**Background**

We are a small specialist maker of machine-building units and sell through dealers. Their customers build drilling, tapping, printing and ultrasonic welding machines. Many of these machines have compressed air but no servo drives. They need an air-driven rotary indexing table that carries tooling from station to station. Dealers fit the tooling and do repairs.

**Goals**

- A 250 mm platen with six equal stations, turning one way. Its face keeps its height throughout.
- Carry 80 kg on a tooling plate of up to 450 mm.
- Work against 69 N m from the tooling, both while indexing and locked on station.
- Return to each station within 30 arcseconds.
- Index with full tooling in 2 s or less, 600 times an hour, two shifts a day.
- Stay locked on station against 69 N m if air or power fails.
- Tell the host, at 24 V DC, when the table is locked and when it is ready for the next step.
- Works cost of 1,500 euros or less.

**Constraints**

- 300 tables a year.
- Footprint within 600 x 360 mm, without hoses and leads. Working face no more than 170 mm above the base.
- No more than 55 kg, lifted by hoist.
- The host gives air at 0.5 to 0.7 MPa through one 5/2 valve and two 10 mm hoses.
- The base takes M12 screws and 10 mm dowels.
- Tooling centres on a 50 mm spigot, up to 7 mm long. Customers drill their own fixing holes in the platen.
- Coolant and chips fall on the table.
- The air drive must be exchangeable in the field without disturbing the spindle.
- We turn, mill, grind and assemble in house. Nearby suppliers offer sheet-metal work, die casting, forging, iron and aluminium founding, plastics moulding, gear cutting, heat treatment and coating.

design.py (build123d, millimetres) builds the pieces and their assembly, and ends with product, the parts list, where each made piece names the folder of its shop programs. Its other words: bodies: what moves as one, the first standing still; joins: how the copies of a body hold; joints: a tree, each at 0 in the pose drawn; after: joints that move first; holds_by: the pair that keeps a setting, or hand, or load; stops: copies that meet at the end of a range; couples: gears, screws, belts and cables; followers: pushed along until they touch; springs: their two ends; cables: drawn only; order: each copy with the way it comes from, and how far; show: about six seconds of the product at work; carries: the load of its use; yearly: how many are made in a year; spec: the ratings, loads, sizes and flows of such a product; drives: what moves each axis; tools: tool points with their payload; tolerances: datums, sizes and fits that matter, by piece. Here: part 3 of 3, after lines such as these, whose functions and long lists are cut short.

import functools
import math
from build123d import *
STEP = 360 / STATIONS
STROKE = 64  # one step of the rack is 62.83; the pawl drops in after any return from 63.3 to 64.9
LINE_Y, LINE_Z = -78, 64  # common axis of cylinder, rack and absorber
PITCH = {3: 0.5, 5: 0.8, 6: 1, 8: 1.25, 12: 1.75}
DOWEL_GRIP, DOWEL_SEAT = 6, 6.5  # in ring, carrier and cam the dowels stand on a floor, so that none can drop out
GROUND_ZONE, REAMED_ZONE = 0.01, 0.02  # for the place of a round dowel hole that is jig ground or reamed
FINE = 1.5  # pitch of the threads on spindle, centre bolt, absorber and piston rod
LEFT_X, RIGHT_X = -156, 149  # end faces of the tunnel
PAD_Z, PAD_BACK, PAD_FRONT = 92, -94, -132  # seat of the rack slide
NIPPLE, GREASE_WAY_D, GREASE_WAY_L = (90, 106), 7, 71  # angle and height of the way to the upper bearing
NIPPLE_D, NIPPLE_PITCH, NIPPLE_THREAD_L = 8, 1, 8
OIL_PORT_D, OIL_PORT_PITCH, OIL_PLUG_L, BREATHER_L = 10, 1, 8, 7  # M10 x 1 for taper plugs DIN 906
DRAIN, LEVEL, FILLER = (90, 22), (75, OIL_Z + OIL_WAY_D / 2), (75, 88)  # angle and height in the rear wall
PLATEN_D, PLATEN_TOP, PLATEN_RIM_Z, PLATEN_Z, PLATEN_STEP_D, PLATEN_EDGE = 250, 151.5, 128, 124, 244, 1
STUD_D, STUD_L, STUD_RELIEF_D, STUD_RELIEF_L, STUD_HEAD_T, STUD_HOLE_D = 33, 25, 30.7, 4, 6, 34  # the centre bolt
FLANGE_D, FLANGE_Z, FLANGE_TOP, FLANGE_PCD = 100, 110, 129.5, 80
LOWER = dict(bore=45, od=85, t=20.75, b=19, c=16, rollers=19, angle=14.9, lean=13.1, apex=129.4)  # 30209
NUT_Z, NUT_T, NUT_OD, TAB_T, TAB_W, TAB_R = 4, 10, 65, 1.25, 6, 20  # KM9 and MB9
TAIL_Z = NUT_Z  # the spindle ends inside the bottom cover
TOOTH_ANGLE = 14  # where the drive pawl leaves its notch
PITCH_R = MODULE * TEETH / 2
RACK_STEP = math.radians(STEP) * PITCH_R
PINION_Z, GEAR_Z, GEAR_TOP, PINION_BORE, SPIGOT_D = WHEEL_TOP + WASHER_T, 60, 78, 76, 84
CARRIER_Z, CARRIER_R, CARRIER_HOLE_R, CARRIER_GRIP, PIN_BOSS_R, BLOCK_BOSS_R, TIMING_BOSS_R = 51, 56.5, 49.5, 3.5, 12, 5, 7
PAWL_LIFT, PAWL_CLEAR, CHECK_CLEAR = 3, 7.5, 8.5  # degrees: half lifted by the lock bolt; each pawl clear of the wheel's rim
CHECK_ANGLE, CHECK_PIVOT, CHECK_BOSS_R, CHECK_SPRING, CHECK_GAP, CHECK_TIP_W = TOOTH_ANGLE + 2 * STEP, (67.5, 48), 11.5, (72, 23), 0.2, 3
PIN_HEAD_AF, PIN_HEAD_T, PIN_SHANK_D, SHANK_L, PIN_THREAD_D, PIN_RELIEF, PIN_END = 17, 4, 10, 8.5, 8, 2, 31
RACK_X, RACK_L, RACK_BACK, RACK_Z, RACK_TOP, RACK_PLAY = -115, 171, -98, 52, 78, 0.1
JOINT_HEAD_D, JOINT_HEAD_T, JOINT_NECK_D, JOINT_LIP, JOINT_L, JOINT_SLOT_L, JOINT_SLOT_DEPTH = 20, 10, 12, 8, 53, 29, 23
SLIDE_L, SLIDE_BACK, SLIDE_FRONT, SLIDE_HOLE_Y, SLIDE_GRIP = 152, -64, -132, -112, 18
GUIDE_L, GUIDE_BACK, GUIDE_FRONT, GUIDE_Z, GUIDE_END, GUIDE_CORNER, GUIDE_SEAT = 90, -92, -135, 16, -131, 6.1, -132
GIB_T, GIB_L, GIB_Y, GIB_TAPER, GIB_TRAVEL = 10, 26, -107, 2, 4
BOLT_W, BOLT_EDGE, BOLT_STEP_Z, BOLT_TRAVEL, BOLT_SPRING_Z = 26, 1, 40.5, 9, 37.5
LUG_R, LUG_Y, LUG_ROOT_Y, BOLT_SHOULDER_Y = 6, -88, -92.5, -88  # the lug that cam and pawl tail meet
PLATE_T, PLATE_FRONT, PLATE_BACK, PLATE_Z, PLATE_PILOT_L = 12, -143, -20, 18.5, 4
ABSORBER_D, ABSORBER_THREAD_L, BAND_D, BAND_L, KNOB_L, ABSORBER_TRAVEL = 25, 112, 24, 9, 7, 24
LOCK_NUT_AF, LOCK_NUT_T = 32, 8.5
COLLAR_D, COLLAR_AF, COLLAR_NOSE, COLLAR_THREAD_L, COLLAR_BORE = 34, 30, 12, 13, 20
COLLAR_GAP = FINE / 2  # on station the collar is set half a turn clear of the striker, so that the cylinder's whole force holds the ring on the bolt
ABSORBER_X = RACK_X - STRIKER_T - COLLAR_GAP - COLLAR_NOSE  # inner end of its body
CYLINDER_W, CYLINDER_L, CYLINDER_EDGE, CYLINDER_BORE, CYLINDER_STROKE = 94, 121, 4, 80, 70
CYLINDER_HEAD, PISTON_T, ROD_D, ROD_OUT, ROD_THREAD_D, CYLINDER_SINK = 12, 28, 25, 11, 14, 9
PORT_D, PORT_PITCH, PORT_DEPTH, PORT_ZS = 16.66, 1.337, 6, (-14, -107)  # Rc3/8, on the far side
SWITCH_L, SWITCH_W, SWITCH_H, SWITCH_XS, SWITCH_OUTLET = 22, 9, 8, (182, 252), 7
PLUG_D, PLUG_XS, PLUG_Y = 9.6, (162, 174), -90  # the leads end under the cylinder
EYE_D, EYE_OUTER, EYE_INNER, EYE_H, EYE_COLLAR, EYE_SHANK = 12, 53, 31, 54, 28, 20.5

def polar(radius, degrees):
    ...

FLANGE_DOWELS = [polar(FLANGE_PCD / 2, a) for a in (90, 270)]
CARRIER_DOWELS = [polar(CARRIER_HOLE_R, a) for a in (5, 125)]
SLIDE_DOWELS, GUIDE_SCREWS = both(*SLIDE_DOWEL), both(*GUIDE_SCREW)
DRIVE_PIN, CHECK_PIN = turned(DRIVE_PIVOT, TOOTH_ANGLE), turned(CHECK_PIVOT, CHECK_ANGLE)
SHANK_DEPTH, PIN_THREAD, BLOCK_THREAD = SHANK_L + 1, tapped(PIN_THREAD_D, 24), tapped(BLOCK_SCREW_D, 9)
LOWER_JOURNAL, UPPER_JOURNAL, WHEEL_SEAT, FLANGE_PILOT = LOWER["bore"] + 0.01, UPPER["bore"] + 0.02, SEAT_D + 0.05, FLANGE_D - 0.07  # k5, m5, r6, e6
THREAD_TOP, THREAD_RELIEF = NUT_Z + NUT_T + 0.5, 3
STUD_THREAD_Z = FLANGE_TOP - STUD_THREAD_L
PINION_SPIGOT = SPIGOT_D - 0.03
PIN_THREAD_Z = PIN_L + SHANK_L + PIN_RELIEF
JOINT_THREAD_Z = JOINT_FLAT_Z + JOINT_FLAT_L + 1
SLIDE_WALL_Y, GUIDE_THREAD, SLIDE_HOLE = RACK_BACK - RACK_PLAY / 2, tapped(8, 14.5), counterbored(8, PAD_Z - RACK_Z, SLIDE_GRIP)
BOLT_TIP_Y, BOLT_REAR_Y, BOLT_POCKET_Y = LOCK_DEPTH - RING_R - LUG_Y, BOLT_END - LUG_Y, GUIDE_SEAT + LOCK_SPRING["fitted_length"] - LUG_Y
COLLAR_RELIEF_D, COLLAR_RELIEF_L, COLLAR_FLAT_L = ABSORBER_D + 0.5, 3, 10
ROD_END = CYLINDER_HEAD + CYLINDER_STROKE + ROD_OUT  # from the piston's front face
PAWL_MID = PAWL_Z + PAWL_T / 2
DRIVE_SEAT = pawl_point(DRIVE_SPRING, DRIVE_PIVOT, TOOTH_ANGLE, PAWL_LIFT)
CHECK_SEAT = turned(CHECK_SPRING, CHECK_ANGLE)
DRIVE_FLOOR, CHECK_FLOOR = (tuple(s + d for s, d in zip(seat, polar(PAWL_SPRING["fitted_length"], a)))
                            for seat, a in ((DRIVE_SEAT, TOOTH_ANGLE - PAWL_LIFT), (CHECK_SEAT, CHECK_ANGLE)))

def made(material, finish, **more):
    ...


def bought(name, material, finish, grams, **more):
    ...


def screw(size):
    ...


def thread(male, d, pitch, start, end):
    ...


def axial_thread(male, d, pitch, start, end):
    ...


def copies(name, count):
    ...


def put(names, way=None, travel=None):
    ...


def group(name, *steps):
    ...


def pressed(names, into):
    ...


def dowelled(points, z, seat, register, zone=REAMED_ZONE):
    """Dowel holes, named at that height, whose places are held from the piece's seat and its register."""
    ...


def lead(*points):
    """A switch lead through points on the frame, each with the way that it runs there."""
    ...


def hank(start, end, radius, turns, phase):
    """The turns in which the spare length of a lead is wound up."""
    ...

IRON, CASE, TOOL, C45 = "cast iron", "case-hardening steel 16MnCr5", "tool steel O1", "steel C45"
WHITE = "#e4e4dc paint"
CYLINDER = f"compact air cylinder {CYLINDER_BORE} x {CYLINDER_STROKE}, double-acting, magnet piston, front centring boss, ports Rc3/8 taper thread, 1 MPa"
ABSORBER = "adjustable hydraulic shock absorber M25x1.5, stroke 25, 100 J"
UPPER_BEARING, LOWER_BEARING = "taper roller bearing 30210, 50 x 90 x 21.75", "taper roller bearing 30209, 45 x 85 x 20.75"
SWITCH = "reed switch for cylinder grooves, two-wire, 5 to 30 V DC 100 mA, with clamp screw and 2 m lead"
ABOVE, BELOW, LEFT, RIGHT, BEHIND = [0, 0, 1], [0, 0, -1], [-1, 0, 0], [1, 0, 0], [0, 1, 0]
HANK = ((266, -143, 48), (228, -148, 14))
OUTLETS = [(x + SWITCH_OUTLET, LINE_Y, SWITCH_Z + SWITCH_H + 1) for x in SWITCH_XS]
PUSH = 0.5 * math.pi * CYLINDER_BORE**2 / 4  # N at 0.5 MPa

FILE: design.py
pieces = {
    "Housing": made(IRON, WHITE, threads=[thread(False, PIN_THREAD_D, PITCH[PIN_THREAD_D], *((*CHECK_PIN, CARRIER_Z + depth) for depth in (SHANK_DEPTH, PIN_THREAD[0][1])))]),
    "Bearing bridge": made(IRON, WHITE),
    "Bottom cover": made("aluminium 5052-H32", "aluminium"),
    "Platen": made(C45, "ground steel"),
    "Spindle": made("alloy steel 42CrMo4", "ground steel",
                    threads=axial_thread(True, LOWER["bore"], FINE, 0, THREAD_TOP - TAIL_Z) + axial_thread(False, STUD_D, FINE, FLANGE_TOP - TAIL_Z, STUD_THREAD_Z - TAIL_Z)),
    "Bearing spacer": made(C45, "ground steel"),
    "Ratchet wheel": made(CASE, "steel"),
    "Index ring": made(CASE, "ground steel"),
    "Pinion": made(CASE, "steel"),
    "Pinion bush": made("phosphor bronze", "bronze"),
    "Thrust washer": made("phosphor bronze", "bronze"),
    "Pawl carrier": made(C45, "steel"),
    "Drive pawl": made(TOOL, "blackened steel"),
    "Check pawl": made(TOOL, "blackened steel"),
    "Pawl pin": made(CASE, "ground steel", threads=axial_thread(True, PIN_THREAD_D, PITCH[PIN_THREAD_D], PIN_THREAD_Z, PIN_END)),
    "Spring block": made(C45, "steel"),
    "Pawl spring": made("spring steel", "steel"),
    "Rack": made(C45, "steel"),
    "Rack slide": made(IRON, "cast iron"),
    "Lock cam": made(TOOL, "blackened steel"),
    "Striker pad": made(TOOL, "blackened steel"),
    "Rod joint": made("alloy steel 42CrMo4", "steel", threads=axial_thread(True, ROD_THREAD_D, FINE, JOINT_THREAD_Z, JOINT_L)),
    "Lock guide": made(IRON, "cast iron"),
    "Lock gib": made(IRON, "cast iron"),
    "Lock bolt": made(TOOL, "ground steel"),
    "Lock spring": made("spring steel", "steel"),
    "End plate": made("aluminium 6061-T6", "aluminium", threads=axial_thread(False, ABSORBER_D, FINE, -PLATE_PILOT_L, PLATE_T)),
    "Stop collar": made("alloy steel 42CrMo4", "steel", threads=axial_thread(False, ABSORBER_D, FINE, COLLAR_RELIEF_L, COLLAR_THREAD_L)),
    "Centre bolt": made("alloy steel 42CrMo4", "steel", threads=axial_thread(True, STUD_D, FINE, -STUD_L, -STUD_RELIEF_L)),
}
for name, piece in pieces.items():
    piece["folder"] = name.lower().replace(" ", "_")
pieces |= {
    "Upper cup": bought(UPPER_BEARING, "bearing steel 100Cr6", "ground steel", 178),
    "Upper cone": bought(UPPER_BEARING, "bearing steel 100Cr6", "ground steel", 362),
    "Lower cup": bought(LOWER_BEARING, "bearing steel 100Cr6", "ground steel", 158),
    "Lower cone": bought(LOWER_BEARING, "bearing steel 100Cr6", "ground steel", 322),
    "Spindle seal": bought("rotary shaft seal 100 x 120 x 12, type A, nbr", "rubber", "black rubber", 91),
    "Face seal": {"bought": "ORING 64x2", "material": "rubber NBR"},
    "Bridge seal": bought("O-ring 255 x 2, NBR", "rubber NBR", "black rubber", 3.2),
    "Cover seal": bought("O-ring 250 x 2, NBR", "rubber NBR", "black rubber", 3.1),
    "Spindle nut": bought("bearing lock nut KM9, M45x1.5", "steel", "steel", 119, threads=axial_thread(False, LOWER["bore"], FINE, 0, NUT_T)),
    "Tab washer": bought("tab washer MB9", "steel", "steel", 15),
    "Key": bought("parallel key DIN6885 A 14 x 9 x 40, steel C45", C45, "bright steel", 36),
    "Circlip": bought("shaft circlip DIN 471 70 x 2.5, groove 67 x 2.65", "spring steel", "blackened steel", 22),
    "Cylinder body": bought(CYLINDER, "aluminium", "#a9abb2 aluminium", 1400,
                            threads=[thread(False, PORT_D, PORT_PITCH, (-CYLINDER_W / 2, 0, z), (PORT_DEPTH - CYLINDER_W / 2, 0, z)) for z in PORT_ZS]),
    "Piston rod": bought(CYLINDER, "chromed steel rod, aluminium piston", "chrome", 640, threads=axial_thread(False, ROD_THREAD_D, FINE, ROD_END, ROD_END - 22)),
    "Piston magnet": bought(CYLINDER, "bonded ferrite", "dark grey plastic", 19),
    "Piston seal": bought(CYLINDER, "rubber NBR", "black rubber", 4),
    "Throttle": bought("elbow flow control valve, R3/8 taper thread with sealant, meter-out, for 10 mm tube, 1 MPa", "brass", "nickel", 60,
                       threads=axial_thread(True, PORT_D, PORT_PITCH, 0, 0.5 - PORT_DEPTH)),
    "Reed switch": bought(SWITCH, "PA6", "black plastic", 4, threads=[thread(False, 2.5, 0.45, *((SWITCH_OUTLET - 2, -SWITCH_W / 2 - 1.5, z) for z in (SWITCH_H - 1, 0)))]),

    "Switch screw": bought("clamp screw M2.5x6 of the reed switch", "steel", "nickel", 0.4, threads=axial_thread(True, 2.5, 0.45, 0, -6)),
    "Lead plug": bought("M8 plug, 3 pins, A-coded, 60 V 3 A, moulded onto the lead", "TPU", "black plastic", 5),
    "Cable tag": bought("flag label for a 2.8 mm cable", "PET", "#e3d92e plastic", 0.2),
    "Absorber body": bought(ABSORBER, "steel", "blackened steel", 300, threads=axial_thread(True, ABSORBER_D, FINE, 0, ABSORBER_THREAD_L)),
    "Absorber knob": bought(ABSORBER, "steel", "nickel", 23),
    "Absorber plunger": bought(ABSORBER, "steel", "chrome", 42),
    "Absorber nut": bought("hex lock nut M25x1.5, 32 across flats, 8.5 high", "steel", "blackened steel", 26, threads=axial_thread(False, ABSORBER_D, FINE, 0, LOCK_NUT_T)),
    "Eye bolt": bought("eye bolt DIN580 M12, 340 kg, steel C15E, zinc-plated", "forged steel C15E", "zinc steel", 163, threads=axial_thread(True, EYE_D, PITCH[EYE_D], -EYE_SHANK, 0)),
    "Grease nipple": bought("straight cone-head lubricator M8x1", "steel", "zinc steel", 4.4, threads=axial_thread(True, NIPPLE_D, NIPPLE_PITCH, -5.5, 0)),
    "Oil plug": bought("taper screw plug DIN906 M10x1, steel, hexagon socket 5", "mild steel S235", "blackened steel", 3.9,
                       threads=axial_thread(True, OIL_PORT_D, OIL_PORT_PITCH, 0, -OIL_PLUG_L)),
    "Breather": bought("breather plug M10x1, taper thread, brass with a sintered bronze filter", "brass", "brass", 7, threads=axial_thread(True, OIL_PORT_D, OIL_PORT_PITCH, 0, -BREATHER_L)),
    "Rod nut": {"bought": "ISO4035 M14x1.5"}, "Pin nut": {"bought": "ISO7040 M8"}, "Pin washer": {"bought": "ISO7089 M8"}, "Gib washer": {"bought": "ISO7089 M5"},
    # The screws inside and the check pawl's pin go in with medium-strength thread locker, eye bolts, nipple, plugs, breather and absorber with sealant.
    "Slide screw": screw("M8x30"), "Guide screw": screw("M8x30"), "Plate screw": screw("M8x25"), "Cylinder screw": screw("M8x130"),
    "Ring screw": screw("M6x12"), "Striker screw": screw("M6x16"), "Bridge screw": screw("M5x12"), "Gib screw": screw("M5x16"), "Carrier screw": screw("M5x12"),
    "Cam screw": screw("M5x12"), "Block screw": screw("M5x16"), "Cover screw": {"bought": "ISO10642 M3x10"},
    "Platen dowel": bought("hardened dowel pin 8 m6 x 24, steel, ISO 8734", "hardened steel, 60 HRC", "ground steel", 9.5),
    **{name: {"bought": "ISO2338 8x24"} for name in ("Slide dowel", "Guide dowel")},
    "Ring dowel": {"bought": "ISO2338 8x16"}, "Carrier dowel": {"bought": "ISO2338 6x16"}, "Bridge dowel": {"bought": "ISO2338 6x16"}, "Cam dowel": {"bought": "ISO2338 5x16"},
}

product = {
    "name": "Pneumatic rotary indexing table, 250 mm, 6 stations",
    "yearly": 300,
    "pieces": pieces,
    # The thrust washers are listed with the platen, though they float between wheel, pinion and circlip
    "bodies": {
        "frame": ["Housing-1"],
        "rack": ["Rack-1", "Lock cam-1", "Striker pad-1", "Striker screw-1", "Rod joint-1", "Rod nut-1", "Piston rod-1", "Piston magnet-1", "Piston seal-1",
                 *copies("Cam screw", 2), *copies("Cam dowel", 2)],
        "platen": ["Platen-1", "Centre bolt-1", "Spindle-1", "Upper cone-1", "Lower cone-1", "Key-1", "Ratchet wheel-1", "Index ring-1", "Circlip-1", "Bearing spacer-1", "Tab washer-1",
                   "Spindle nut-1", "Face seal-1", *copies("Thrust washer", 2), *copies("Platen dowel", 2), *copies("Ring screw", 4), *copies("Ring dowel", 2)],
        "pinion": ["Pinion-1", "Pinion bush-1", "Pawl carrier-1", "Pawl pin-1", "Pin washer-1", "Pin nut-1", "Spring block-1", "Pawl spring-1", *copies("Block screw", 2),
                   *copies("Carrier screw", 3), *copies("Carrier dowel", 2)],
        "drive pawl": ["Drive pawl-1"],
        "check pawl": ["Check pawl-1"],
        "lock": ["Lock bolt-1"],
        "plunger": ["Absorber plunger-1"],
    },
    "joins": [
        # The lower cone's fit only centres it, and the spindle nut holds it; the dowels are a light drive fit in both pieces' round holes
        *pressed(["Upper cup-1", "Spindle seal-1", *copies("Slide dowel", 2), *copies("Bridge dowel", 2)], "Housing-1"),
        *pressed(["Upper cone-1", "Lower cone-1", "Key-1", "Ratchet wheel-1"], "Spindle-1"), *pressed(copies("Platen dowel", 2), "Platen-1"),
        *pressed(["Index ring-1", *copies("Ring dowel", 2)], "Ratchet wheel-1"), *pressed(["Pinion bush-1", *copies("Carrier dowel", 2)], "Pinion-1"),
        *pressed(copies("Cam dowel", 2), "Rack-1"), *pressed(copies("Guide dowel", 2), "Lock guide-1"),
        *pressed(["Lower cup-1"], "Bearing bridge-1"), ["Circlip-1", "Ratchet wheel-1", "snap"],
        *[[name, "Cylinder body-1", "clamp"] for name in copies("Reed switch", 2)],  # each by its own screw
    ],
    # The dowels of platen, pawl carrier and lock guide take the indexing force in round holes; each pair is reamed in one setting, or jig ground in platen, spindle and pinion.
    "tolerances": {
        "Platen": dowelled(FLANGE_DOWELS, FLANGE_TOP - PLATEN_Z + DOWEL_GRIP, (FLANGE_PCD / 2, 0, FLANGE_TOP - PLATEN_Z), (FLANGE_D / 2, 0, FLANGE_TOP - PLATEN_Z - 1), GROUND_ZONE),
        "Spindle": dowelled(FLANGE_DOWELS, FLANGE_TOP - TAIL_Z - DOWEL_GRIP, (FLANGE_PCD / 2, 0, FLANGE_TOP - TAIL_Z), (FLANGE_PILOT / 2, 0, FLANGE_TOP - TAIL_Z - 1), GROUND_ZONE),
        "Pinion": dowelled(CARRIER_DOWELS, GEAR_Z - PINION_Z + DOWEL_GRIP, (0, CARRIER_HOLE_R, GEAR_Z - PINION_Z), (0, PINION_SPIGOT / 2, DOWEL_GRIP), GROUND_ZONE),
        "Pawl carrier": dowelled(CARRIER_DOWELS, DOWEL_GRIP, (0, CARRIER_HOLE_R, GEAR_Z - CARRIER_Z), (0, SPIGOT_D / 2, DOWEL_GRIP)),
        "Rack slide": dowelled(SLIDE_DOWELS, DOWEL_GRIP, (0, SLIDE_HOLE_Y, PAD_Z - RACK_Z), (0, SLIDE_WALL_Y, DOWEL_GRIP)),
        "Lock guide": dowelled(SLIDE_DOWELS, RACK_Z - GUIDE_Z - DOWEL_GRIP, (-BOLT_W, GIB_Y, RACK_Z - GUIDE_Z), (-BOLT_W / 2, GIB_Y, BOLT_SPRING_Z - GUIDE_Z)),
    },
    "joints": [
        {"name": "stroke", "type": "slide", "on": "frame", "moves": "rack", "at": [0, LINE_Y, LINE_Z], "axis": RIGHT, "range": [-COLLAR_GAP, STROKE]},
        {"name": "index", "type": "hinge", "on": "frame", "moves": "platen", "at": [0, 0, PLATEN_TOP], "axis": BELOW, "after": {"stroke": STROKE},
         "holds_by": ["Lock bolt-1", "Index ring-1"]},  # never free: from the end of the return it goes with the forward stroke, held by the drive pawl
        {"name": "pinion", "type": "hinge", "on": "frame", "moves": "pinion", "at": [0, 0, GEAR_Z], "axis": ABOVE},
        {"name": "lock", "type": "slide", "on": "frame", "moves": "lock", "at": [0, LUG_Y, BOLT_SPRING_Z], "axis": [0, -1, 0], "range": [0, BOLT_TRAVEL]},
        {"name": "drive pawl", "type": "hinge", "on": "pinion", "moves": "drive pawl", "at": [*DRIVE_PIN, PAWL_MID], "axis": ABOVE, "range": [PAWL_LIFT - PAWL_CLEAR, PAWL_LIFT]},
        {"name": "check pawl", "type": "hinge", "on": "frame", "moves": "check pawl", "at": [*CHECK_PIN, PAWL_MID], "axis": ABOVE, "range": [0, CHECK_CLEAR]},
        {"name": "plunger", "type": "slide", "on": "frame", "moves": "plunger", "at": [ABSORBER_X, LINE_Y, LINE_Z], "axis": RIGHT, "range": [-COLLAR_GAP, ABSORBER_TRAVEL - COLLAR_GAP]},
    ],
    # On station the stroke ends at 0, with the pawl pressing the ring against the bolt; only a rack that runs empty reaches the collar.
    "stops": [{"joint": "stroke", "at": -COLLAR_GAP, "between": ["Striker pad-1", "Stop collar-1"]}, {"joint": "stroke", "at": STROKE, "between": ["Piston rod-1", "Cylinder body-1"]}],
    "couples": [{"follows": "pinion", "drive": "stroke", "ratio": math.degrees(1 / PITCH_R), "between": ["Pinion-1", "Rack-1"]}],
    "followers": [
        {"joint": "lock", "between": ["Lock bolt-1", "Index ring-1", "Lock cam-1"], "toward": -1},
        {"joint": "drive pawl", "between": ["Drive pawl-1", "Ratchet wheel-1", "Lock bolt-1"], "toward": 1},
        {"joint": "check pawl", "between": ["Check pawl-1", "Ratchet wheel-1"], "toward": -1},
        {"joint": "plunger", "between": ["Absorber plunger-1", "Striker pad-1"], "toward": 1},
    ],
    "springs": [
        {"copy": "Pawl spring-1", "from": ["drive pawl", [*DRIVE_SEAT, PAWL_MID]], "to": ["pinion", [*DRIVE_FLOOR, PAWL_MID]]},
        {"copy": "Pawl spring-2", "from": ["check pawl", [*CHECK_SEAT, PAWL_MID]], "to": ["frame", [*CHECK_FLOOR, PAWL_MID]]},
        {"copy": "Lock spring-1", "from": ["frame", [0, GUIDE_SEAT, BOLT_SPRING_Z]], "to": ["lock", [0, LUG_Y + BOLT_POCKET_Y, BOLT_SPRING_Z]]},
    ],
    # Forward 2,513 N at 0.5 MPa and 3,519 N at 0.7 MPa, a tenth less on the return; on the pinion's 60 mm that is 151 and 211 N m before losses.
    # The one cylinder moves both joints: the platen goes with the forward stroke, through rack, pinion and drive pawl, and stays during the return.
    # The absorber takes at most 82 J of thrust and 12 J from 2.1 kg m2 (80 kg on a 450 mm plate, the limit) at full speed;
    # shedding about 70 kJ an hour, it allows 700 steps an hour at 0.7 MPa and 1,000 at 0.5 MPa.
    "drives": [{"joint": "stroke", "by": ["Cylinder body-1", "Piston rod-1"], "rated": round(PUSH), "peak": round(1.4 * PUSH), "speed": 200}],
    # The eye bolts stand higher than the platen: under a tooling plate wider than it, plugs take their place.
    "tools": [{"on": "Platen-1", "at": [0, 0, PLATEN_TOP], "payload_kg": 80}],
    "carries": [{"on": ["Platen-1"], "newtons": 800}],
    # Air: 0.5 to 0.7 MPa from the host's 5/2 valve, by two 10 mm hoses to the throttles; the host's emergency stop dumps it.
    # Without air a seated bolt stays seated; stopped in mid-step, the platen is held only by the rack's friction.
    # 24 V DC, 10 mA from two inputs of the host's controller, on pins 1 and 4: Lead plug-1 to Reed switch-1 ("locked"), Lead plug-2 to Reed switch-2 ("returned").
    # Both switches read the piston, not the bolt: the host waits 0.3 s after each, for the stroke to end.
    "cables": [
        lead(OUTLETS[0], (192, -78, 126), (201, -77, 130), (225, -74, 130), (255, -66, 131), (275, -59, 122), (290, -66, 109), (290, -84, 90), (279, -112, 62), (277, -125, 66),
             (284, -124, 73), (298, -122, 72), (308, -124, 62), (300, -130, 52), (283, -134, 52), (274, -136, 57), *hank(*HANK, 9, 8, 90), (217, -146, 21), (208, -147, 20),
             (202, -151, 14), (193, -155, 8), (185, -156, 5), (180, -146, 1.5), (170, -120, 1.5), (PLUG_XS[0], PLUG_Y - 10, 4), (PLUG_XS[0], PLUG_Y, PLUG_D / 2)),
        lead(OUTLETS[1], (261, -79, 125), (268, -83, 130), (278, -92, 131), (287, -104, 125), (291, -116, 113), (294, -121, 91), (294, -127, 67), (293, -137, 50), (289, -145, 42),
             (279, -149, 40), *hank(*HANK, 9, 8, 270), (222, -156, 6), (209, -159, 4), (191, -161, 1.5), (184, -150, 4.5), (177, -122, 1.5), (PLUG_XS[1], PLUG_Y - 10, 4), (PLUG_XS[1], PLUG_Y, PLUG_D / 2)),
    ],
    "order": [
        put("Housing-1"), put("Upper cup-1", ABOVE, 40), put("Spindle seal-1", ABOVE, 15),
        group("spindle", put("Spindle-1"), put("Upper cone-1", BELOW, 112), put("Key-1", [*polar(1, TOOTH_ANGLE), 0], 10)),
        put("@spindle", ABOVE, 125),
        put(copies("Slide dowel", 2), BELOW, 110), put("Rack slide-1", BELOW, 95), put(copies("Slide screw", 4), BELOW, 106),
        put("Check pawl-1", BELOW, 55), put("Pawl pin-2", BELOW, 76), put("Face seal-2", RIGHT, 60), put("Face seal-3", LEFT, 55),
        # On the bench, with the piston home, the joint is locked with its end 47.1 before the cylinder's face: that sets the return.
        group("cylinder", put(["Cylinder body-1", "Piston rod-1", "Piston magnet-1", "Piston seal-1"]), put(copies("Throttle", 2), BEHIND, 10),
              put("Reed switch-1", RIGHT, 110), put("Reed switch-2", RIGHT, 40), put(copies("Switch screw", 2), ABOVE, 10),
              group("joint", put("Rod joint-1"), put("Rod nut-1", RIGHT, 26)), put("@joint", LEFT, 20)),
        group("drive", put("Rack-1"), put(copies("Cam dowel", 2), BELOW, 12), put("Lock cam-1", BELOW, 12), put(copies("Cam screw", 2), BELOW, 20), put("Striker pad-1", LEFT, 6),
              put("Striker screw-1", LEFT, 25), put("@cylinder", BELOW, 36)),
        put("@drive", RIGHT, 280), put(copies("Cylinder screw", 4), RIGHT, 142),
        group("absorber", put(["Absorber body-1", "Absorber knob-1", "Absorber plunger-1"]), put("Absorber nut-2", RIGHT, 64), put("Absorber nut-1", RIGHT, 56),
              put("End plate-1", RIGHT, 46), put("Stop collar-1", RIGHT, 28)),
        put("@absorber", LEFT, 35), put(copies("Plate screw", 4), LEFT, 28),
        group("pinion", put("Pinion-1"), put("Pinion bush-1", ABOVE, 28), put(copies("Carrier dowel", 2), BELOW, 22), put("Pawl carrier-1", BELOW, 12),
              put(copies("Carrier screw", 3), BELOW, 20), put("Drive pawl-1", BELOW, 12), put("Pawl pin-1", BELOW, 33), put("Pin washer-1", ABOVE, 20), put("Pin nut-1", ABOVE, 20),
              *[put(name, [*polar(1, TOOTH_ANGLE - PAWL_LIFT), 0], 22) for name in ("Pawl spring-1", "Spring block-1")], put(copies("Block screw", 2), BELOW, 20)),
        group("wheel", put("Ratchet wheel-1"), put(copies("Ring dowel", 2), BELOW, 14), put("Index ring-1", BELOW, 14), put(copies("Ring screw", 4), BELOW, 22),
              put("Thrust washer-1", ABOVE, 40), put("@pinion", ABOVE, 50), put("Thrust washer-2", ABOVE, 12), put("Circlip-1", ABOVE, 10)),
        # Air holds the rack on the collar, and the carrier slides along a loose pin in the timing holes: the key enters first, and then the right tooth.
        # The wheel is pressed home by its web, with the spindle's flange on the press's table.
        put("@wheel", BELOW, 90),
        group("check spring", put("Spring block-2"), put("Pawl spring-2", [*polar(-1, CHECK_ANGLE), 0], 12)),
        {"put": ["@check spring"], "path": [[*polar(7.5, CHECK_ANGLE), 0], [0, 0, -8], [*polar(-5, CHECK_ANGLE), 0], [0, 0, -47]]},  # through a notch of the ring
        put(["Block screw-3", "Block screw-4"], BELOW, 60),
        # The gib is set on the bench; a pin in the holes of guide and bolt then keeps the bolt drawn until the guide is screwed down.
        group("lock", put("Lock guide-1"), put(copies("Guide dowel", 2), ABOVE, 14), put("Lock spring-1", BEHIND, 42), put("Lock bolt-1", BEHIND, 32),
              put("Lock gib-1", ABOVE, 32), put("Gib washer-1", BELOW, 5), put("Gib screw-1", BELOW, 18)),
        put("@lock", BELOW, 68), put(copies("Guide screw", 2), BELOW, 66),
        # Bridge, cone and nut go on once with the spacer as turned, and are drawn off again; it is then ground shorter by the measured end play and 0.03.
        put("Bearing spacer-1", BELOW, 45), put(copies("Bridge dowel", 2), BELOW, 26),
        group("bridge", put("Bearing bridge-1"), put("Lower cup-1", BELOW, 38), put("Bridge seal-1", ABOVE, 30)),
        put("@bridge", BELOW, 42), put(copies("Bridge screw", 8), BELOW, 26),
        put("Lower cone-1", BELOW, 36), put("Tab washer-1", BELOW, 18), put("Spindle nut-1", BELOW, 16),  # 300 N m with a socket, both times
        put("Cover seal-1", BELOW, 8), put("Bottom cover-1", BELOW, 6), put(copies("Cover screw", 9), BELOW, 12),
        put("Face seal-1", ABOVE, 8), group("platen", put("Platen-1"), put(copies("Platen dowel", 2), BELOW, 20)), put("@platen", ABOVE, 20), put("Centre bolt-1", ABOVE, 42),
        put(copies("Eye bolt", 2), ABOVE, 24),
        # Oil goes in at the breather's port until it runs out at the level plug's.
        *[put(name, [*polar(1, angle), 0], 10) for name, (angle, z) in (("Grease nipple-1", NIPPLE), ("Oil plug-1", DRAIN), ("Oil plug-2", LEVEL), ("Breather-1", FILLER))],
        put(copies("Cable tag", 2), ABOVE, 20), put("Lead plug-1", RIGHT, 130), put("Lead plug-2", RIGHT, 120),  # these come on the switches' leads
    ],
    "show": [move for k in (1, 2) for move in ({"move": {"stroke": STROKE}, "seconds": 1.2}, {"move": {"stroke": round(RACK_STEP, 2)}, "seconds": 0.1},
                                               {"move": {"stroke": 0, "index": k * STEP}, "seconds": 1.7})],
    "spec": {
        "grams": 42000,
        "volts": 24,
        "loads": [{"in": "Cylinder body-1", "bar": 7}, {"joint": "index", "newton_metres": 69}],
        "work": [{"drive": "stroke", "by": "fluid", "out": "pinion", "travel": STEP, "newtons": 69000, "rated": round(PUSH)}],
        "flows": [{"of": "air", "bar": 7, "in": [RIGHT_X - z, LINE_Y + CYLINDER_W / 2 + 15, LINE_Z - 25], "out": [RIGHT_X - z, LINE_Y + CYLINDER_BORE / 2 - 3, LINE_Z], "bore": 6}
                  for z in PORT_ZS],
    },
}
